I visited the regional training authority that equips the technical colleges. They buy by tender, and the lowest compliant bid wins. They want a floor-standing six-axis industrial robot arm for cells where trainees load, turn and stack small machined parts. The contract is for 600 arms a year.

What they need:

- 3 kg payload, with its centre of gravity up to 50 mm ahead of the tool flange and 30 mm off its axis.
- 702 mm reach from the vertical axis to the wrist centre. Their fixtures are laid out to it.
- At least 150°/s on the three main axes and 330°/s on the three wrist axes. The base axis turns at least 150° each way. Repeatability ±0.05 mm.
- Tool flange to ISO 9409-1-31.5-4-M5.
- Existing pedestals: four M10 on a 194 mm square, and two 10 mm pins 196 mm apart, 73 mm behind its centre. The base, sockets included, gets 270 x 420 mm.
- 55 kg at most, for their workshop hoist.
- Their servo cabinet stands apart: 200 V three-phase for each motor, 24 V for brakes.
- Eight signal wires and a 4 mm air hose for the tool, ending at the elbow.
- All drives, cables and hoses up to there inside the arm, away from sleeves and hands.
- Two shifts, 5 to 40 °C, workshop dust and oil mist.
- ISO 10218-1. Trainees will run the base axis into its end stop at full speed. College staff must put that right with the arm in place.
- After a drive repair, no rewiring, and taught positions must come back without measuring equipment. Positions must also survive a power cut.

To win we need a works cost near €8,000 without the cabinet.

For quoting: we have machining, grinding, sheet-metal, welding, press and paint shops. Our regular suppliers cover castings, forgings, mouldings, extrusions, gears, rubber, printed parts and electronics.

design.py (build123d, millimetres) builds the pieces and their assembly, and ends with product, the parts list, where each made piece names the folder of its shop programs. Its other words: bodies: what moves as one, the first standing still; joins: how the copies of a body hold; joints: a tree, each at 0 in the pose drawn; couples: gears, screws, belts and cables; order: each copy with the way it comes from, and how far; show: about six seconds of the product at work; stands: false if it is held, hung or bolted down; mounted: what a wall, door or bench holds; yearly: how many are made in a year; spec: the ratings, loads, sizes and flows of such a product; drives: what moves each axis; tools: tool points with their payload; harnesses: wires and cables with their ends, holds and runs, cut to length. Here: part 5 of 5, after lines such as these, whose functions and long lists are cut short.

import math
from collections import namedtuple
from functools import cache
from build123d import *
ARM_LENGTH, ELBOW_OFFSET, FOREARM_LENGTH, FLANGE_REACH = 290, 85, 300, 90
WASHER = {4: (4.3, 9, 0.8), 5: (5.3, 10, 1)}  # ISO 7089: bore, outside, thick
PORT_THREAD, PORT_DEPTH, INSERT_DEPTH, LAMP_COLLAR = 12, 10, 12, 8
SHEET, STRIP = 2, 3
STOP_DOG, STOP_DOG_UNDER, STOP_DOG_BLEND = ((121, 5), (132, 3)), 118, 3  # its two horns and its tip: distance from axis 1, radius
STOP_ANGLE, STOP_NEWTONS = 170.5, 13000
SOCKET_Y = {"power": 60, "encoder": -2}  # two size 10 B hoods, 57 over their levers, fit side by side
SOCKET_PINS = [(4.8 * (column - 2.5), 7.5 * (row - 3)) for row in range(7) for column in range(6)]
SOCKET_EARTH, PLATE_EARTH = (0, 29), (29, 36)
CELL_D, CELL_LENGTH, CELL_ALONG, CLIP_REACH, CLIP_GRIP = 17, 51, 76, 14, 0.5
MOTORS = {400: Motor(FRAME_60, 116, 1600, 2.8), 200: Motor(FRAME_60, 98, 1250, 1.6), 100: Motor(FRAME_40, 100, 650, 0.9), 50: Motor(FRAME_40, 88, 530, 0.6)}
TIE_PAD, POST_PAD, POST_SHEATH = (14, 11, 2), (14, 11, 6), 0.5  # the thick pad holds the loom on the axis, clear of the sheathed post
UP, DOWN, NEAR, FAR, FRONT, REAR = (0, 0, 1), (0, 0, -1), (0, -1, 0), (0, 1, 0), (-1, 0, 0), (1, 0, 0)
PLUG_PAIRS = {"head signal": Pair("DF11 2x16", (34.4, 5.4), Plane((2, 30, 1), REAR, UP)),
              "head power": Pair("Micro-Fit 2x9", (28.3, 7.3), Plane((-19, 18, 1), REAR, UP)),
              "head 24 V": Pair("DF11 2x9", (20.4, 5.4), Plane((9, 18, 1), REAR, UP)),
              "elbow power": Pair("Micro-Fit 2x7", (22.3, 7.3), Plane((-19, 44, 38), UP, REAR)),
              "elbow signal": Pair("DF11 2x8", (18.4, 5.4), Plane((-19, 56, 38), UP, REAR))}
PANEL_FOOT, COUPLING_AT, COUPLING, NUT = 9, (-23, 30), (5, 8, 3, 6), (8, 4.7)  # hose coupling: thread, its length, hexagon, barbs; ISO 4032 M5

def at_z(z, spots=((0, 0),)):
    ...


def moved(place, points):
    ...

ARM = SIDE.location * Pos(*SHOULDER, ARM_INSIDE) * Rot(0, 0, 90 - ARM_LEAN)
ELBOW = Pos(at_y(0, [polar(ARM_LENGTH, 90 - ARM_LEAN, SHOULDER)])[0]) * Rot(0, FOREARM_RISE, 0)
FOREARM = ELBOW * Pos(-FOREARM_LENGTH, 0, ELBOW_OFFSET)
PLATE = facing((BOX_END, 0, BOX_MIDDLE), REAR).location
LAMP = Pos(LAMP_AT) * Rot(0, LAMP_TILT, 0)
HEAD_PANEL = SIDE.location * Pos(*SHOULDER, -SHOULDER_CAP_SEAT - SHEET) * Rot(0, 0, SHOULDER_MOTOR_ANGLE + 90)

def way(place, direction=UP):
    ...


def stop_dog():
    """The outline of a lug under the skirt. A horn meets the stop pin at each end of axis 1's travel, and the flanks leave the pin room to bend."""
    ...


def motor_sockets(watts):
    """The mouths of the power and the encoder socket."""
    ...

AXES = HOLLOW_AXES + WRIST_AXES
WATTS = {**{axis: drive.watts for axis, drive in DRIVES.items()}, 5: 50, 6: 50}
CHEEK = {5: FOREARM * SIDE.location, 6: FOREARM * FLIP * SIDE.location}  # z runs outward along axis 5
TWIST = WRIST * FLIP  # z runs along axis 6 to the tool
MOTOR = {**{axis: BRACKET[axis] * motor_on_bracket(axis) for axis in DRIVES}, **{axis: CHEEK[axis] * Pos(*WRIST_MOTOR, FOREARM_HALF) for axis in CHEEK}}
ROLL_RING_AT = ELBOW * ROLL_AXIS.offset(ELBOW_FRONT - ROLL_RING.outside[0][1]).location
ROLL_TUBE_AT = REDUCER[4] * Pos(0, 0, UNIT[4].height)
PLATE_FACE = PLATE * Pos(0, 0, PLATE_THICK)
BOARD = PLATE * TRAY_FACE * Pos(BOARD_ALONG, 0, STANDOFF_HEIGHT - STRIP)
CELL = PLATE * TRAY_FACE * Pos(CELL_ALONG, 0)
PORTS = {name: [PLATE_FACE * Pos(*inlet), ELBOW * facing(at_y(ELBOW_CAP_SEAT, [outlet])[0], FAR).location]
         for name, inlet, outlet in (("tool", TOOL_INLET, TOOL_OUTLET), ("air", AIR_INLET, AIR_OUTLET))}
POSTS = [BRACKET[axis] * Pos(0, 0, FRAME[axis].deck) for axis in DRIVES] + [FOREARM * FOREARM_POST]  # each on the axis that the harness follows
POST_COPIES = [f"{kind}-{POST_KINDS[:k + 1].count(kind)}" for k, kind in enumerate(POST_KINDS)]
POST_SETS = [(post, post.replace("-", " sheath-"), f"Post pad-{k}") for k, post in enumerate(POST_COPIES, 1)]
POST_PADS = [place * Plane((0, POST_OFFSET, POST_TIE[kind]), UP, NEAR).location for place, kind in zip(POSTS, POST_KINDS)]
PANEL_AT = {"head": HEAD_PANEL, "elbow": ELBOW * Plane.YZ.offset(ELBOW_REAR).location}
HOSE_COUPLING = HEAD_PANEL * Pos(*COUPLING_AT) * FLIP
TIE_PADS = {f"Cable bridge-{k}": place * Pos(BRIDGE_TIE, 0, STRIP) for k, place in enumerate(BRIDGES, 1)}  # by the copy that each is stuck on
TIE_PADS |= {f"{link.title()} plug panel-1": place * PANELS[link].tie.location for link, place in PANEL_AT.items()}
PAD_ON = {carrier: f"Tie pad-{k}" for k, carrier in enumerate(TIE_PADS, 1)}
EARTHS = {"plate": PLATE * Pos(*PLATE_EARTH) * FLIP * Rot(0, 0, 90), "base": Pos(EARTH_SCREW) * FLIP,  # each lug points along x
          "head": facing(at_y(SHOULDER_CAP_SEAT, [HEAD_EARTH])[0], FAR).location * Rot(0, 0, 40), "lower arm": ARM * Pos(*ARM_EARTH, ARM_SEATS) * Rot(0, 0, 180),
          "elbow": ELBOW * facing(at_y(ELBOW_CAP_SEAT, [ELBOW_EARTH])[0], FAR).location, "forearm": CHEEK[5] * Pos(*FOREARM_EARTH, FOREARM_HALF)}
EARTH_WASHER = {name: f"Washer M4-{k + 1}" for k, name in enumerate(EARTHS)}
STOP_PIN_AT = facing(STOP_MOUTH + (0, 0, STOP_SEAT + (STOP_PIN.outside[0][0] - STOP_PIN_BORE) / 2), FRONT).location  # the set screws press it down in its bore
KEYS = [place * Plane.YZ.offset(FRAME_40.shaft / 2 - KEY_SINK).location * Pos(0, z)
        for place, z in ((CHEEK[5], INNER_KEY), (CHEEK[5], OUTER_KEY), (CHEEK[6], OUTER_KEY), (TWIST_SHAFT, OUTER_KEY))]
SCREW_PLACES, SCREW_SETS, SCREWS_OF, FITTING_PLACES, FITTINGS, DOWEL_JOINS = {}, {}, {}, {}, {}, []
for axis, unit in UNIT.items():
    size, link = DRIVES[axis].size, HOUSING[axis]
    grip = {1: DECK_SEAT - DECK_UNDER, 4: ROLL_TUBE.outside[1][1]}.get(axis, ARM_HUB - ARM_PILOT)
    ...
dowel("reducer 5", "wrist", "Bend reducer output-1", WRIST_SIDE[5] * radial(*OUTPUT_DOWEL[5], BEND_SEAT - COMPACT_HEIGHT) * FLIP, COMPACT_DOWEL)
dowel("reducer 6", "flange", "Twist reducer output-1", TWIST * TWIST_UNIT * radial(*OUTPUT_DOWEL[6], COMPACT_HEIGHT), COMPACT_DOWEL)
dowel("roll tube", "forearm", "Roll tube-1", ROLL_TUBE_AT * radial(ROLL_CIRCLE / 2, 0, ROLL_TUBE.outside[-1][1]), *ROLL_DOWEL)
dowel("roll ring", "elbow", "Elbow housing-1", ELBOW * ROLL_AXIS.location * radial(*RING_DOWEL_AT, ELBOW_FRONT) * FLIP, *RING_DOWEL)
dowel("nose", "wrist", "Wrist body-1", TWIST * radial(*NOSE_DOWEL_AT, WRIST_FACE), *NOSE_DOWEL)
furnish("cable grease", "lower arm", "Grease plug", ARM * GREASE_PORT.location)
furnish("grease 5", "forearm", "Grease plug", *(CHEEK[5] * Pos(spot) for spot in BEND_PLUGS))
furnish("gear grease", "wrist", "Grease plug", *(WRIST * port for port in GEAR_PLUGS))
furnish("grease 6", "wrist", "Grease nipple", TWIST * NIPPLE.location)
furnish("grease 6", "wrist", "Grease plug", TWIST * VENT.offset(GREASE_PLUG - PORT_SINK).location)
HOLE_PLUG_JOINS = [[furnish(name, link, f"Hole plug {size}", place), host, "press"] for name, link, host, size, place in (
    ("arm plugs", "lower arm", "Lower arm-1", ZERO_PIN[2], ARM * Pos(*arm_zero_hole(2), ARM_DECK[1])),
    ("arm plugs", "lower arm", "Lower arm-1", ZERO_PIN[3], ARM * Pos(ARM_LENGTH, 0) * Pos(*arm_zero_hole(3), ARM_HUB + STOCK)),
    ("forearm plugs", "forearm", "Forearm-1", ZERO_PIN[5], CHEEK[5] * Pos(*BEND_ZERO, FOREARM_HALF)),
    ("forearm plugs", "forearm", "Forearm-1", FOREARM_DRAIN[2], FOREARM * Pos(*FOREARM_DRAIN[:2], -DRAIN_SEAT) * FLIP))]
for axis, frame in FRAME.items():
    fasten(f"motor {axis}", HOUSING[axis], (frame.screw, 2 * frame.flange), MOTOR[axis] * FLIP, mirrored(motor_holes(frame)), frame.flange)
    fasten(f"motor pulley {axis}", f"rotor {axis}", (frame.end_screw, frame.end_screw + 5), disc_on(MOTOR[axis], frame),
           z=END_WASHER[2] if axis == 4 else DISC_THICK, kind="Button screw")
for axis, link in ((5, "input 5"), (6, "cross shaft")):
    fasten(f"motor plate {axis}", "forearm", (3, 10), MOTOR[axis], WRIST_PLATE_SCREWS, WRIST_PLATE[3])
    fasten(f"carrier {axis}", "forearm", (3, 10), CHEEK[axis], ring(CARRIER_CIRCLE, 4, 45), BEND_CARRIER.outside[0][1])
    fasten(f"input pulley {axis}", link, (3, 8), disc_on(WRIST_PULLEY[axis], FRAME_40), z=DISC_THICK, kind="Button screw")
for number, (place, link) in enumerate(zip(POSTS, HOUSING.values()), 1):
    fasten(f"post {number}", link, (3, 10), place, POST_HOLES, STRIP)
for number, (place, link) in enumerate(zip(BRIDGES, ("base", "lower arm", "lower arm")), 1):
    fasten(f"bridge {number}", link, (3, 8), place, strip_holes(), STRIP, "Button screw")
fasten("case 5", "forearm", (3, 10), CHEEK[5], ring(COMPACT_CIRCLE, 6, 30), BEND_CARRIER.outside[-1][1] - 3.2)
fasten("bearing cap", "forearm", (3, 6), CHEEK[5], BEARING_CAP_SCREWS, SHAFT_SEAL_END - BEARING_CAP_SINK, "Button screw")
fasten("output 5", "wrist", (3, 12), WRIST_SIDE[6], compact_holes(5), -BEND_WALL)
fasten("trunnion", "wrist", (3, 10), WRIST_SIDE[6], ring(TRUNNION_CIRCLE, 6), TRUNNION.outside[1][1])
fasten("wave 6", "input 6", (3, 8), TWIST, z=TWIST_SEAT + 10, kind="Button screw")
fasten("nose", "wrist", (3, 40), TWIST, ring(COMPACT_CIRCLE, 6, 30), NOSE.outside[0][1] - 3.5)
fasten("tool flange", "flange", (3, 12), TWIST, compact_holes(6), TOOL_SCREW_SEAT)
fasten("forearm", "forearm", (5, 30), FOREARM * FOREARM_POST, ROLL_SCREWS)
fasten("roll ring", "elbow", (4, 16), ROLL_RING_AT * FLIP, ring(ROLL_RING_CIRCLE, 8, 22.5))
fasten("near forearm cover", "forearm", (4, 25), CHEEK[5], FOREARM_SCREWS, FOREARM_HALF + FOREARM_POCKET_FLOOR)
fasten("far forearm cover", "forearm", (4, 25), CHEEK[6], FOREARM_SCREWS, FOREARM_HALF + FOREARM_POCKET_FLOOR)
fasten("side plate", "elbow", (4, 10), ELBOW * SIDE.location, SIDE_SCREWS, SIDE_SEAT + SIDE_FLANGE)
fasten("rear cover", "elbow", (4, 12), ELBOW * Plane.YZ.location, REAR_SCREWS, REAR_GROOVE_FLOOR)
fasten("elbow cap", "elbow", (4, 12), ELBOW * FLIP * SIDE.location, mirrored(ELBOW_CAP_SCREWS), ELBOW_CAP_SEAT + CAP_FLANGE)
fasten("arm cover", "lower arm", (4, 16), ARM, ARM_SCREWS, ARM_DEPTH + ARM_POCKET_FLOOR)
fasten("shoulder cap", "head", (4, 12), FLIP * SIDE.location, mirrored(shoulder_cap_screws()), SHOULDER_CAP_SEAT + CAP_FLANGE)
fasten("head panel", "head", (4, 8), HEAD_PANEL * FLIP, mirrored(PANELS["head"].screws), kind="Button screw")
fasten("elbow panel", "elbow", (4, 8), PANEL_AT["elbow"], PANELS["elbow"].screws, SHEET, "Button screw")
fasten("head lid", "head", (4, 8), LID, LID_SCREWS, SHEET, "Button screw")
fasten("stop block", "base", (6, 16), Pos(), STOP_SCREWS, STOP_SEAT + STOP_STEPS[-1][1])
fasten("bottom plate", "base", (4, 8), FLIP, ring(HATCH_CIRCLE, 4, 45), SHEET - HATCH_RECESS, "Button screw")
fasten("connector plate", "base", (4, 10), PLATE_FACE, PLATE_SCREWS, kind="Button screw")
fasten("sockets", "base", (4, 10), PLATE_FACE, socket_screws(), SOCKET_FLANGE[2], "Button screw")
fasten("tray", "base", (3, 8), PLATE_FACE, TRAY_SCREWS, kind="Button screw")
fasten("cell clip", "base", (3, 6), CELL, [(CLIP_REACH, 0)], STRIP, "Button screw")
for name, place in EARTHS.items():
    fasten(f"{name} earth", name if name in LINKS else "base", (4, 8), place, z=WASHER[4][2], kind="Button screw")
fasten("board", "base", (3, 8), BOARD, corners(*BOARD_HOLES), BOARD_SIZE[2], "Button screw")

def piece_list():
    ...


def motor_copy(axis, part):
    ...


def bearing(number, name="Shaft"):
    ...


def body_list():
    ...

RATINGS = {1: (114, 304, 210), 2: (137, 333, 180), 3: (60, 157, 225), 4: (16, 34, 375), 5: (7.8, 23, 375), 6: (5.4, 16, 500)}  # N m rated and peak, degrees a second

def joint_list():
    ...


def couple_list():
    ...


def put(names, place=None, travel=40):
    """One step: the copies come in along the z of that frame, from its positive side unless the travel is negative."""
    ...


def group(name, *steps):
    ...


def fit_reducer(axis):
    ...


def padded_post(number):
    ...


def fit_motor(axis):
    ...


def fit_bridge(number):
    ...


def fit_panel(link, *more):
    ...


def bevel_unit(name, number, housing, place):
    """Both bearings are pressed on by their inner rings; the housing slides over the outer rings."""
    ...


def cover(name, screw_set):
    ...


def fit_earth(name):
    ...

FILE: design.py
def order_list():
    near, far = CHEEK[5], CHEEK[6]
    head = group("head", put("Head-1"), *fit_reducer(1), *fit_motor(1), *fit_reducer(2), *fit_motor(2), *fit_earth("head"),
                 *fit_panel("head", put("Hose coupling-1", HOSE_COUPLING), put("Nut M5-1", HEAD_PANEL, 60)))
    elbow = group("elbow", put("Elbow housing-1"), *FITTINGS["roll ring"], *fit_reducer(4), *fit_motor(4), *fit_reducer(3), *fit_motor(3),
                  *fit_earth("elbow"), *fit_panel("elbow"), put("Tool socket-2", PORTS["tool"][1]),
                  group("roll tube", put("Roll tube-1"), *FITTINGS["Roll tube-1"], *FITTINGS["roll tube"]), put("@roll tube", ROLL_TUBE_AT, 60),
                  SCREW_SETS["output 4"], group("roll ring", put("Roll ring-1"), put("Roll seal-1", ROLL_RING_AT), put(bearing(1, "Roll"), ROLL_RING_AT)),
                  *cover("@roll ring", "roll ring"), *cover("Side plate-1", "side plate"))
    bend = group("bend reducer", put("Bend shaft-1"), put(bearing(1), near, -20), put("Key-1", KEYS[0]), put(["Bend reducer case-1", "Bend reducer output-1", "Bend wave generator-1"], near, 60),
                 *FITTINGS["reducer 5"], put("Bend carrier-1", near), SCREW_SETS["case 5"], put(bearing(1, "Flanged"), near),
                 group("bearing cap", put("Bearing cap-1"), put("Bend shaft seal-1", near)), *cover("@bearing cap", "bearing cap"), *FITTINGS["grease 5"])
    plate = group("connector plate", put("Battery tray-1"), put([f"Standoff-{k}" for k in range(1, 5)], BOARD, -15), put("Connector plate-1", PLATE), SCREW_SETS["tray"],
                  *cover("Battery board-1", "board"), put("Battery clip-1", CELL, 110), put("Battery-1", Pos(), 60), SCREW_SETS["cell clip"],
                  *(put([f"{name} socket housing-1", f"{name} socket insert-1"], PLATE) for name in ("Power", "Encoder")), SCREW_SETS["sockets"],
                  put(["Tool socket-1", "Air union-1"], PLATE), *fit_earth("plate"))
    stop = group("stop", put("Stop block-1"), put("Stop pin-1", STOP_PIN_AT), put(["Set screw M5-1", "Set screw M5-2"], Pos(), 15))
    return [put("Base-1"), *FITTINGS["Base-1"], *fit_earth("base"), stop, *cover("@stop", "stop block"),
            put(["Washer M8-1", "Rating plate-1", "Rating plate-2"], Pos(), 130), put("Earth bolt-1", Pos(), 130),
            head, put("@head", Pos(), 120), SCREW_SETS["output 1"], *fit_bridge(1),
            group("lower arm", put("Lower arm-1"), *FITTINGS["Lower arm-1"]), *cover("@lower arm", "output 2"), *FITTINGS["cable grease"],
            *fit_bridge(2), *fit_bridge(3), *fit_earth("lower arm"),
            elbow, put("@elbow", ARM, -60), SCREW_SETS["output 3"],
            put("Roll flange-1", ROLL_TUBE_AT), *cover("Forearm-1", "forearm"), *fit_earth("forearm"),
            padded_post(5), {"put": ["@post 5"], "path": [way(POSTS[4], (0, 0, 8)), way(POSTS[4], (0, -15, 0)), way(POSTS[4], (0, 0, 230))]}, SCREW_SETS["post 5"],
            put("Fork plug-1", ROLL_TUBE_AT, 140), put("Air union-2", PORTS["air"][1]),
            group("wrist body", put("Wrist body-1"), *FITTINGS["nose"], *FITTINGS["gear grease"], put("Bend seal-1", near)), put("@wrist body", ROLL_TUBE_AT, 100),
            bend, put("@bend reducer", near), SCREW_SETS["carrier 5"], SCREW_SETS["output 5"],
            bevel_unit("trunnion", 1, "Trunnion-1", far), put("@trunnion", far, 50), SCREW_SETS["trunnion"], put("Cross shaft seal-1", far),
            group("bearing carrier", put("Bearing carrier-1"), put("Trunnion seal-1", far, -20)), *cover("@bearing carrier", "carrier 6"),
            put(bearing(1, "Trunnion"), far), put("Circlip-1", far),
            bevel_unit("cartridge", 2, "Cartridge-1", TWIST), put("@cartridge", TWIST, 60), put("Key-4", KEYS[3], 12),
            put("Twist wave generator-1", TWIST), *cover("End washer-1", "wave 6"),
            group("twist reducer", put(["Twist reducer case-1", "Twist reducer output-1"]), *FITTINGS["reducer 6"]), put("@twist reducer", TWIST),
            group("nose", put("Nose-1"), put("Twist seal-1", TWIST, -30)), *cover("@nose", "nose"),
            *FITTINGS["grease 6"], *cover("Tool flange-1", "tool flange"),
            put("Spacer-1", near), put("Key-2", KEYS[1]), put("Small pulley-4", near), *fit_motor(5),
            put("Spacer-2", far), put("Key-3", KEYS[2]), put("Small pulley-5", far), *fit_motor(6),
            plate, *cover("@connector plate", "connector plate"),
            group("bottom plate", put("Bottom plate-1"), put("Plate liner-1", Pos())), *cover("@bottom plate", "bottom plate"),
            *cover("Head lid-1", "head lid"), *cover("Shoulder cap-1", "shoulder cap"), *cover("Elbow cap-1", "elbow cap"),
            *FITTINGS["arm plugs"],
            group("arm cover", put("Arm cover-1"), put("Cover liner-1", ARM, -30), put("Vent filter-1", ARM, -30)), *cover("@arm cover", "arm cover"),
            group("rear cover", put("Rear cover-1"), put(["Lamp holder-1", "Lamp lens-1"], ELBOW * LAMP)), *cover("@rear cover", "rear cover"),
            *FITTINGS["forearm plugs"], *cover("Forearm cover-1", "near forearm cover"), *cover("Forearm cover-2", "far forearm cover")]


# Supply rails, all but the last from the controller's cabinet, whose stop button cuts the first two:
#   200 V three-phase, one servo amplifier a motor: 2.8, 2.8, 1.6, 0.9, 0.6 and 0.6 A, three times that at peak; power socket 1 to 36 with the brakes
#   24 V from six brake outputs, 0.3 A each; the brakes hold when it is off
#   24 V, 0.02 A, from the servo-on output to the lamp; power socket 37 and 38
#   5 V, 0.15 A for each encoder, and a serial line to its amplifier's input, each a screened pair with its drain; encoder socket 1 to 36
#   3.6 V from the cell in the base, through the battery board's fuse and diode, keeps the encoders' turn counts
# Earth runs from the power socket's leading contact to a screw on a masked seat of the plate and of each link up to the forearm, through lugs made for two wires.
# Eight user wires and one air hose run from the base to the elbow for the tool.
# Three looms meet at the plug panels under the shoulder cap and the rear cover, so that a new belt passes over a loom's end.
# Through the joints the wires lie greased in a loose braided sleeve, untwisted at mid-travel; all are fine-stranded and insulated for 600 V.
FLEX, JOINT_COVER = "PTFE flex 600 V", "braid"
BOND = f"AWG18 {FLEX} green-yellow"


def wire_end(copy, by, place, at=(0, 0, 0), out=UP, row=FAR, **more):
    return {"on": copy, "by": by, "at": moved(place, [at])[0], "out": way(place, out), "row": way(place, row), **more}


def tie(copy, place, at, along):
    return {"tie": copy, **breakout(place, at, along)}


def breakout(place, at, along):
    return {"at": moved(place, [at])[0], "along": way(place, along)}


def earth_end(name):
    return {f"{name} earth": wire_end(EARTH_WASHER[name], "ring M4", EARTHS[name], (0, 0, WASHER[4][2]), REAR, UP)}


def port_ends(number, side):
    return {f"{name} {side}": wire_end(f"{piece}-{number}", by, PORTS[name][number - 1], (0, 0, -PORT_DEPTH), DOWN)
            for name, piece, by in (("tool", "Tool socket", "JST PHD 2x4"), ("air", "Air union", "fitting"))}


def motor_ends(*axes):
    return {f"{name} {axis}": wire_end(motor_copy(axis, part), by, MOTOR[axis], mouth, REAR, keyed="axis number on plug and motor") for axis in axes
            for name, part, by, mouth in zip(("motor", "encoder"), ("brake", "encoder"), ("Micro-Fit 2x3", "JST PHD 2x4"), motor_sockets(WATTS[axis]))}


def plug_ends(link, other, side):
    """One half of each plug pair that lies in that link."""
    return {name: wire_end(f"{link.title()} plug panel-1", pair.housing, PANEL_AT[link] * pair.place.location, out=(0, 0, side), row=REAR, mates=f"{other}.{name}")
            for name, pair in PLUG_PAIRS.items() if name.startswith(link)}


def coupling_end(side):
    _, length, head, barb = COUPLING
    return {"head air": wire_end("Hose coupling-1", "fitting", HOSE_COUPLING, (0, 0, side * (barb + (head if side > 0 else length))), (0, 0, side))}


def first_pins(station, axis):
    """The housing and the first pin of an axis's phases, brake, encoder lines and battery lines."""
    before = axis - {"sockets": 1, "head": 3, "elbow": 5, "motor": axis}[station]
    layout = {"sockets": (("power", 6, 1), ("power", 6, 5), ("encoder", 6, 1), ("board", 2, 1)),
              "head": (("head power", 4, 1), ("head 24 V", 2, 1), ("head signal", 8, 1), ("head signal", 8, 7)),
              "elbow": (("elbow power", 6, 1), ("elbow power", 6, 5), ("elbow signal", 8, 1), ("elbow signal", 8, 7)),
              "motor": ((f"motor {axis}", 6, 1), (f"motor {axis}", 6, 5), (f"encoder {axis}", 8, 1), (f"encoder {axis}", 8, 7))}
    return [(housing, each * before + first) for housing, each, first in layout[station]]


def axis_wiring(source, targets):
    """Wires and cables from one station to the station that is named for each axis."""
    wires, cables = [], []
    screened = (0.14, 2.4) if source == "sockets" else (0.08, 2)  # mm2, across; the smallest contact of the encoder socket is crimped on 0.14 to 0.37 mm2
    for axis, target in targets.items():
        phases, brake, signal, battery = zip(first_pins(source, axis), first_pins(target, axis))
        size, amps, drain = "AWG22" if axis < 4 else "AWG24", MOTORS[WATTS[axis]].amps, (f"SCREEN{axis}", "grey", 0)
        for ((start, a), (end, b)), gauge, leads in (
                (phases, size, [(f"U{axis}", "red", amps), (f"V{axis}", "white", amps), (f"W{axis}", "blue", amps), ("PE", "green-yellow", 0)]),
                (brake, "AWG26", [(f"BRAKE{axis}+", "brown", 0.3), (f"BRAKE{axis}-", "black", 0.3)])):
            wires += [[net, f"{start}.{a + k}", f"{end}.{b + k}", f"{gauge} {FLEX} {colour}", load] for k, (net, colour, load) in enumerate(leads)]
        for ((start, a), (end, b)), skip, cores in ((signal, 0, [(f"ENC{axis}_5V", "red", 0.15), (f"ENC{axis}_GND", "black", 0.15), drain]),
                                                    (signal, 3, [(f"DATA{axis}+", "blue", 0.02), (f"DATA{axis}-", "white", 0.02), drain]),
                                                    (battery, 0, [(f"BAT{axis}", "orange", 0.001), ("BAT0V", "black", 0.001)])):
            kind, section, across = ("screened twisted pair", *screened) if drain in cores else ("twisted pair", 0.08, 1.6)
            cables.append({"kind": f"1x2x{section} PTFE 600 V {kind} robot cable", "d": across, "from": start, "to": end,
                           "cores": [[net, str(a + k), str(b + k), colour, load] for k, (net, colour, load) in enumerate(cores, skip)]})
    return wires, cables

def lamp_and_tool_wires(lamp, tool):
    """Each is given as housing and first pin at one end, housing and first pin at the other."""
    lines = ((lamp, [("LAMP+", "orange", 0.02), ("LAMP-", "grey", 0.02)]), (tool, [(f"USER{pin}", "violet", 0.5) for pin in range(1, 9)]))
    return [[net, f"{start}.{a + k}", f"{end}.{b + k}", f"AWG26 {FLEX} {colour}", load] for (start, a, end, b), leads in lines for k, (net, colour, load) in enumerate(leads)]


def bonds(*pins):
    return [["PE", start, end, BOND] for start, end in zip(pins, pins[1:])]


def air_hose(start, end):
    return {"kind": "PU air hose", "d": 4, "from": start, "to": end}


# Each tie goes round loom, pad and sheet, and lies in the sheet's two notches.
def post_tie(number, bundle):
    return {f"post {number}": tie(f"Post pad-{number}", POST_PADS[number - 1], (0, 0, POST_PAD[2] + bundle / 2), REAR)}


def pad_tie(name, carrier, bundle):
    return {name: tie(PAD_ON[carrier], TIE_PADS[carrier], (0, 0, TIE_PAD[2] + bundle / 2), REAR)}


def bridge_tie(number, bundle):
    return pad_tie(f"bridge {number}", f"Cable bridge-{number}", bundle)


def through_joint(*via):
    return {"via": list(via), "cover": JOINT_COVER}


def base_harness():
    ends = {"board": {"board": "Battery board-1", "ref": "J3"}, **port_ends(1, "in"), **motor_ends(1, 2), **plug_ends("head", "Arm", 1), **coupling_end(-1),
            **earth_end("plate"), **earth_end("base"), **earth_end("head"),
            "leading earth": wire_end("Power socket insert-1", "ferrule", PLATE_FACE * Pos(SOCKET_Y["power"], 0), (*SOCKET_EARTH, -INSERT_DEPTH), DOWN)}
    # The sockets' contacts are crimped on, and clipped into the inserts from behind.
    for name, y in SOCKET_Y.items():
        ends[name] = wire_end(f"{name.title()} socket housing-1", f"heavy-duty {len(SOCKET_PINS)}", PLATE_FACE * Pos(y, 0), (0, 0, -INSERT_DEPTH), DOWN,
                              drawn=f"{name.title()} socket insert-1", amps=10, keyed="pins for power, sleeves for the encoders")
    wires, cables = axis_wiring("sockets", {axis: "motor" if axis < 3 else "head" for axis in AXES})
    wires += lamp_and_tool_wires(("power", 37, "head 24 V", 9), ("tool in", 1, "head 24 V", 11))
    wires += bonds("leading earth.1", "plate earth.1", "base earth.1", "head earth.1", "head power.17")
    holds = {**bridge_tie(1, 16), **post_tie(1, 16), **pad_tie("head panel", "Head plug panel-1", 14), "in base": breakout(Pos(), (135, 52, 36), (1, -0.3, 0.2))}
    # The S between bridge 1 and the sockets lets the connector plate come out 130 mm with the cell.
    runs = [["power", 100, "in base"], ["encoder", 118, "in base"], ["board", 150, (182, -62, 46), (172, -40, 22), (165, 15, 24), "in base"],
            ["tool in", 150, (198, -48, 90), (184, -15, 88), (172, 25, 58), "in base"], ["air in", 150, (195, -54, 28), (180, -8, 24), (164, 34, 32), "in base"],
            ["leading earth", 105, "in base"], ["plate earth", 110, (210, 29, 68), "in base"],
            {"via": ["in base", 215, (112, 44, 30), (110, 10, 26), (116, -25, 23), (103, -50, 23), (82, -38, 24), (74, -10, 27), "bridge 1"], "cover": "ties"},
            through_joint("bridge 1", 345, (25, -8, 24), (0, -24, 21), (-24, -14, 23), (-20, 4, 37), (-4, 2, 57), (0, 0, 100), (0, 0, 150), (0, 0, 210), "post 1"),
            {"via": ["post 1", 146, (-4, 0, 270), (-20, 3, 289), *moved(HEAD_PANEL, [(40, -44, 66), (30, -16, 66), (23, 9, 63)]), "head panel"], "cover": "ties"},
            ["base earth", 130, (45, -62, 52), (78, -40, 44), (78, -14, 36), "bridge 1"],
            ["post 1", 125, (8, 8, 270), (24, 36, 262), (45, 54, 238), "motor 1"], ["post 1", 120, (8, 8, 272), (25, 35, 272), (50, 52, 258), "encoder 1"],
            *(["head panel", length, *moved(HEAD_PANEL, points), end] for end, length, points in (
                ("motor 2", 82, [(20, 13, 24), (18, -3, 9), (7, -12, 2)]), ("encoder 2", 108, [(20, 13, 24), (20, 0, 0), (13, -11, -17), (3, -19, -22)]),
                ("head earth", 74, [(23, 8, 24), (32, -2, 10), (36, 3, 1)]), ("head signal", 54, [(12, 25, 26)]), ("head power", 70, [(14, 20, 30), (-10, 20, 26)]),
                ("head 24 V", 47, [(15, 19, 26)]), ("head air", 78, [(12, 25, 29), (-14, 34, 33)])))]
    return {"name": "Base", "after": "Tie pad-1", "ends": ends, "holds": holds, "runs": runs, "wires": wires, "cables": [*cables, air_hose("air in", "head air")]}


def arm_harness():
    ends = {**plug_ends("head", "Base", -1), **coupling_end(1), **plug_ends("elbow", "Wrist", 1), **motor_ends(3, 4), **port_ends(2, "out"),
            **earth_end("lower arm"), **earth_end("elbow"), "lamp": wire_end("Lamp holder-1", "JST PH 2", ELBOW * LAMP, (0, 0, -PORT_DEPTH), DOWN)}
    ends["elbow power"]["fitted_in_place"] = True  # it is wider than the sleeve of axis 3
    wires, cables = axis_wiring("head", {3: "motor", 4: "motor", 5: "elbow", 6: "elbow"})
    wires += lamp_and_tool_wires(("head 24 V", 9, "lamp", 1), ("head 24 V", 11, "tool out", 1))
    wires += bonds("head power.17", "lower arm earth.1", "elbow earth.1", "elbow power.13")
    holds = {**post_tie(2, 13), **bridge_tie(2, 13), **bridge_tie(3, 13), **post_tie(3, 13), **pad_tie("elbow panel", "Elbow plug panel-1", 11),
             "beside post 4": tie(POST_COPIES[3], POST_PADS[3], (0, 0, -2 * STRIP), REAR)}
    runs = [*([end, length, *moved(HEAD_PANEL, points), "post 2"] for end, length, points in (
                ("head signal", 80, [(2, 27, -16), (1, 15, -25), (0, 3, -16)]), ("head power", 72, [(-17, 16, -17), (-10, 9, -24), (-3, 2, -16)]),
                ("head 24 V", 60, [(8, 16, -12), (4, 9, -17), (1, 2, -10)]), ("head air", 90, [(-21, 27, -20), (-12, 15, -30), (-3, 3, -19)]))),
            through_joint("post 2", 240, *moved(ARM, [(0, 0, -100), (0, 0, -60), (0, 0, 0), (3, 0, 22), (25, 0, 40)]), "bridge 2"), ["bridge 2", 108, "bridge 3"],
            through_joint("bridge 3", 270, *moved(ARM * Pos(ARM_LENGTH, 0), [(-25, 0, 40), (-3, 0, 22), (0, 0, 0), (0, 0, -55), (0, 0, -100)]), "post 3"),
            ["post 3", 148, *moved(ELBOW, [(2, 66, 0), (16, 75, 2), (30, 63, 4), (39, 38, 6), (64, 31, 7), (80, 21, 16)]), "elbow panel"],
            ["bridge 2", 76, *moved(ARM, [(105, 16, 40)]), "lower arm earth"],
            ["post 3", 70, *moved(ELBOW, [(4, 70, -10), (4, 70, -27)]), "elbow earth"],
            ["post 3", 100, *moved(ELBOW, [(-8, 68, 6), (-24, 62, 22), (-26, 50, 40)]), "motor 3"],
            ["post 3", 90, *moved(ELBOW, [(-6, 70, 8), (-20, 72, 25), (-18, 71, 42)]), "encoder 3"],
            ["elbow panel", 96, *moved(ELBOW, [(77, 10, 57), (72, -6, 68), (70, -20, 75), (79, -21, 84)]), "beside post 4",
             94, *moved(ELBOW, [(106, -25, 90), (90, -36, 102), (72, -41, 114)]), "motor 4"],
            ["beside post 4", 106, *moved(ELBOW, [(112, -24, 92), (108, -36, 106), (86, -40, 120)]), "encoder 4"],
            ["beside post 4", 114, *moved(ELBOW, [(112, -22, 96), (132, -6, 100), (122, 14, 104), (114, 6, 116)]), "lamp"],
            ["elbow panel", 105, *moved(ELBOW, [(78, 20, 70), (60, 26, 96), (45, 36, 104)]), "tool out"],
            ["elbow panel", 125, *moved(ELBOW, [(77, 18, 64), (60, 21, 86), (32, 24, 96), (17, 38, 104)]), "air out"],
            ["elbow panel", 66, *moved(ELBOW, [(86, 17, 50), (101, 15, 49), (108, 3, 44)]), "elbow power"],
            ["elbow panel", 64, *moved(ELBOW, [(85, 14, 53), (101, 8, 59), (108, -4, 56)]), "elbow signal"]]
    return {"name": "Arm", "after": "@elbow", "ends": ends, "holds": holds, "runs": runs, "wires": wires, "cables": [*cables, air_hose("head air", "air out")]}


def wrist_harness():
    ends = {**plug_ends("elbow", "Arm", -1), **motor_ends(5, 6), **earth_end("forearm")}
    wires, cables = axis_wiring("elbow", {5: "motor", 6: "motor"})
    runs = [["elbow power", 98, *moved(ELBOW, [(108, -40, 47), (114, -42, 64), (117, -24, 80), (109, -7, 85)]), "post 4"],
            ["elbow signal", 88, *moved(ELBOW, [(109, -35, 58), (116, -36, 73), (119, -20, 83), (109, -6, 85)]), "post 4"],
            through_joint("post 4", 246, *moved(ELBOW, [(x, 0, ELBOW_OFFSET) for x in (45, -8, -60, -115)]), "post 5"),
            ["post 5", 100, *moved(FOREARM, [(136, -8, 10), (148, -22, 18), (163, -32, 4), (160, -41, -18)]), "forearm earth"]]
    for axis, side in ((5, 1), (6, -1)):
        runs += [["post 5", 80, *moved(FOREARM, [(136, 7 * side, -2), (140, 19 * side, 2 * side), (156, 21 * side, 9 * side), (156, 17 * side, 21 * side)]), f"motor {axis}"],
                 ["post 5", 88, *moved(FOREARM, [(134, 8 * side, -2), (136, 23 * side, -2 * side), (150, 29 * side, 5 * side), (149, 30 * side, 19 * side)]), f"encoder {axis}"]]
    return {"name": "Wrist", "after": "@post 5", "ends": ends, "holds": post_tie(4, 8) | post_tie(5, 8), "runs": runs,
            "wires": wires + bonds("elbow power.13", "forearm earth.1"), "cables": cables}


def battery_lead():
    return {"name": "Battery", "after": "Battery-1",
            "ends": {"cell": wire_end("Battery-1", "lead", CELL, (0, CELL_LENGTH / 2, CELL_D / 2 + 1), FAR, REAR, pitch=3), "board": {"board": "Battery board-1", "ref": "J1"}},
            "runs": [["cell", 70, *moved(CELL, [(-4, 36, 20), (-22, 24, 32)]), "board"]],
            "wires": [["CELL1", "cell.1", "board.1", "AWG26 red", 0.001], ["BAT0V", "cell.2", "board.2", "AWG26 black", 0.001]]}


product = {
    "name": "Six-axis industrial robot arm, 3 kg payload",
    "yearly": 600,
    "pieces": piece_list(),
    "bodies": body_list(),
    "joins": [*([f"Standoff-{k}", "Battery tray-1", "press"] for k in range(1, 5)), ["Battery-1", "Battery clip-1", "clamp"],
              *([f"Rating plate-{k}", "Base-1", "glue"] for k in (1, 2)), ["Fork plug-1", "Forearm-1", "snap"],
              ["Circlip-1", "Trunnion-1", "snap"], *DOWEL_JOINS, *HOLE_PLUG_JOINS, ["Vent filter-1", "Arm cover-1", "glue"],
              *([pad, carrier, "glue"] for carrier, pad in PAD_ON.items()), ["Cover liner-1", "Arm cover-1", "glue"], ["Plate liner-1", "Bottom plate-1", "glue"],
              *(join for post, sheath, pad in POST_SETS for join in ([sheath, post, "press"], [pad, post, "glue"])),
              ["Roll seal-1", "Roll ring-1", "press"], ["Bend seal-1", "Wrist body-1", "press"], ["Twist seal-1", "Nose-1", "press"],
              ["Trunnion seal-1", "Bearing carrier-1", "press"], ["Bend shaft seal-1", "Bearing cap-1", "press"], ["Cross shaft seal-1", "Trunnion-1", "press"],
              ["Roll bearing inner-1", "Roll tube-1", "glue"], ["Roll bearing outer-1", "Roll ring-1", "press"], ["Trunnion bearing inner-1", "Trunnion-1", "press"],
              ["Flanged bearing inner-1", "Bend shaft-1", "press"],
              *([f"Shaft bearing inner-{k}", shaft, "press"]
                for k, shaft in enumerate(("Bend shaft-1", "Bevel shaft-1", "Bevel shaft-1", "Bevel shaft-2", "Bevel shaft-2"), 1))],
    "joints": joint_list(),
    "couples": couple_list(),
    "drives": [{"joint": f"axis {axis}", "by": [motor_copy(axis, "stator"), motor_copy(axis, "rotor")], "rated": rated, "peak": peak, "speed": speed, "brake": True,
                **({"with": "axis 5"} if axis == 6 else {})} for axis, (rated, peak, speed) in RATINGS.items()],
    "tools": [{"on": "Tool flange-1", "at": moved(TWIST, at_z(FLANGE_REACH))[0], "payload_kg": 3}],
    "harnesses": [base_harness(), arm_harness(), wrist_harness(), battery_lead()],
    "order": order_list(),
    "show": [{"move": {"axis 1": -45, "axis 2": 70, "axis 3": 30, "axis 5": -36}, "seconds": 1.4},
             {"move": {"axis 2": 35, "axis 3": 50, "axis 5": -60}, "seconds": 0.9},
             {"move": {"axis 1": 55, "axis 4": 90, "axis 5": -130, "axis 6": 180}, "seconds": 1.4},
             {"move": {"axis 2": 75, "axis 3": 35, "axis 4": 0, "axis 5": -36, "axis 6": 360}, "seconds": 1.3},
             {"move": {f"axis {axis}": 0 for axis in AXES}, "seconds": 1.4}],
    "stands": False,
    "mounted": ["Base-1"],
    "spec": {"grams": 45000, "mates": [["Tool flange-1", "PCD 31.5"]],
             "loads": [{"on": "Tool flange-1", "newtons": 90, "way": DOWN},  # the payload at 3 g
                       {"on": "Stop block-1", "newtons": STOP_NEWTONS, "way": FAR, "at": STOP_PIN_AT.position},  # axis 1 overruns at full speed
                       {"on": "Head-1", "newtons": STOP_NEWTONS, "way": NEAR, "at": Vector(*stop_dog()[0][:2], STOP_PIN_AT.position.Z) + (0, STOP_DOG[0][1])}]},
}
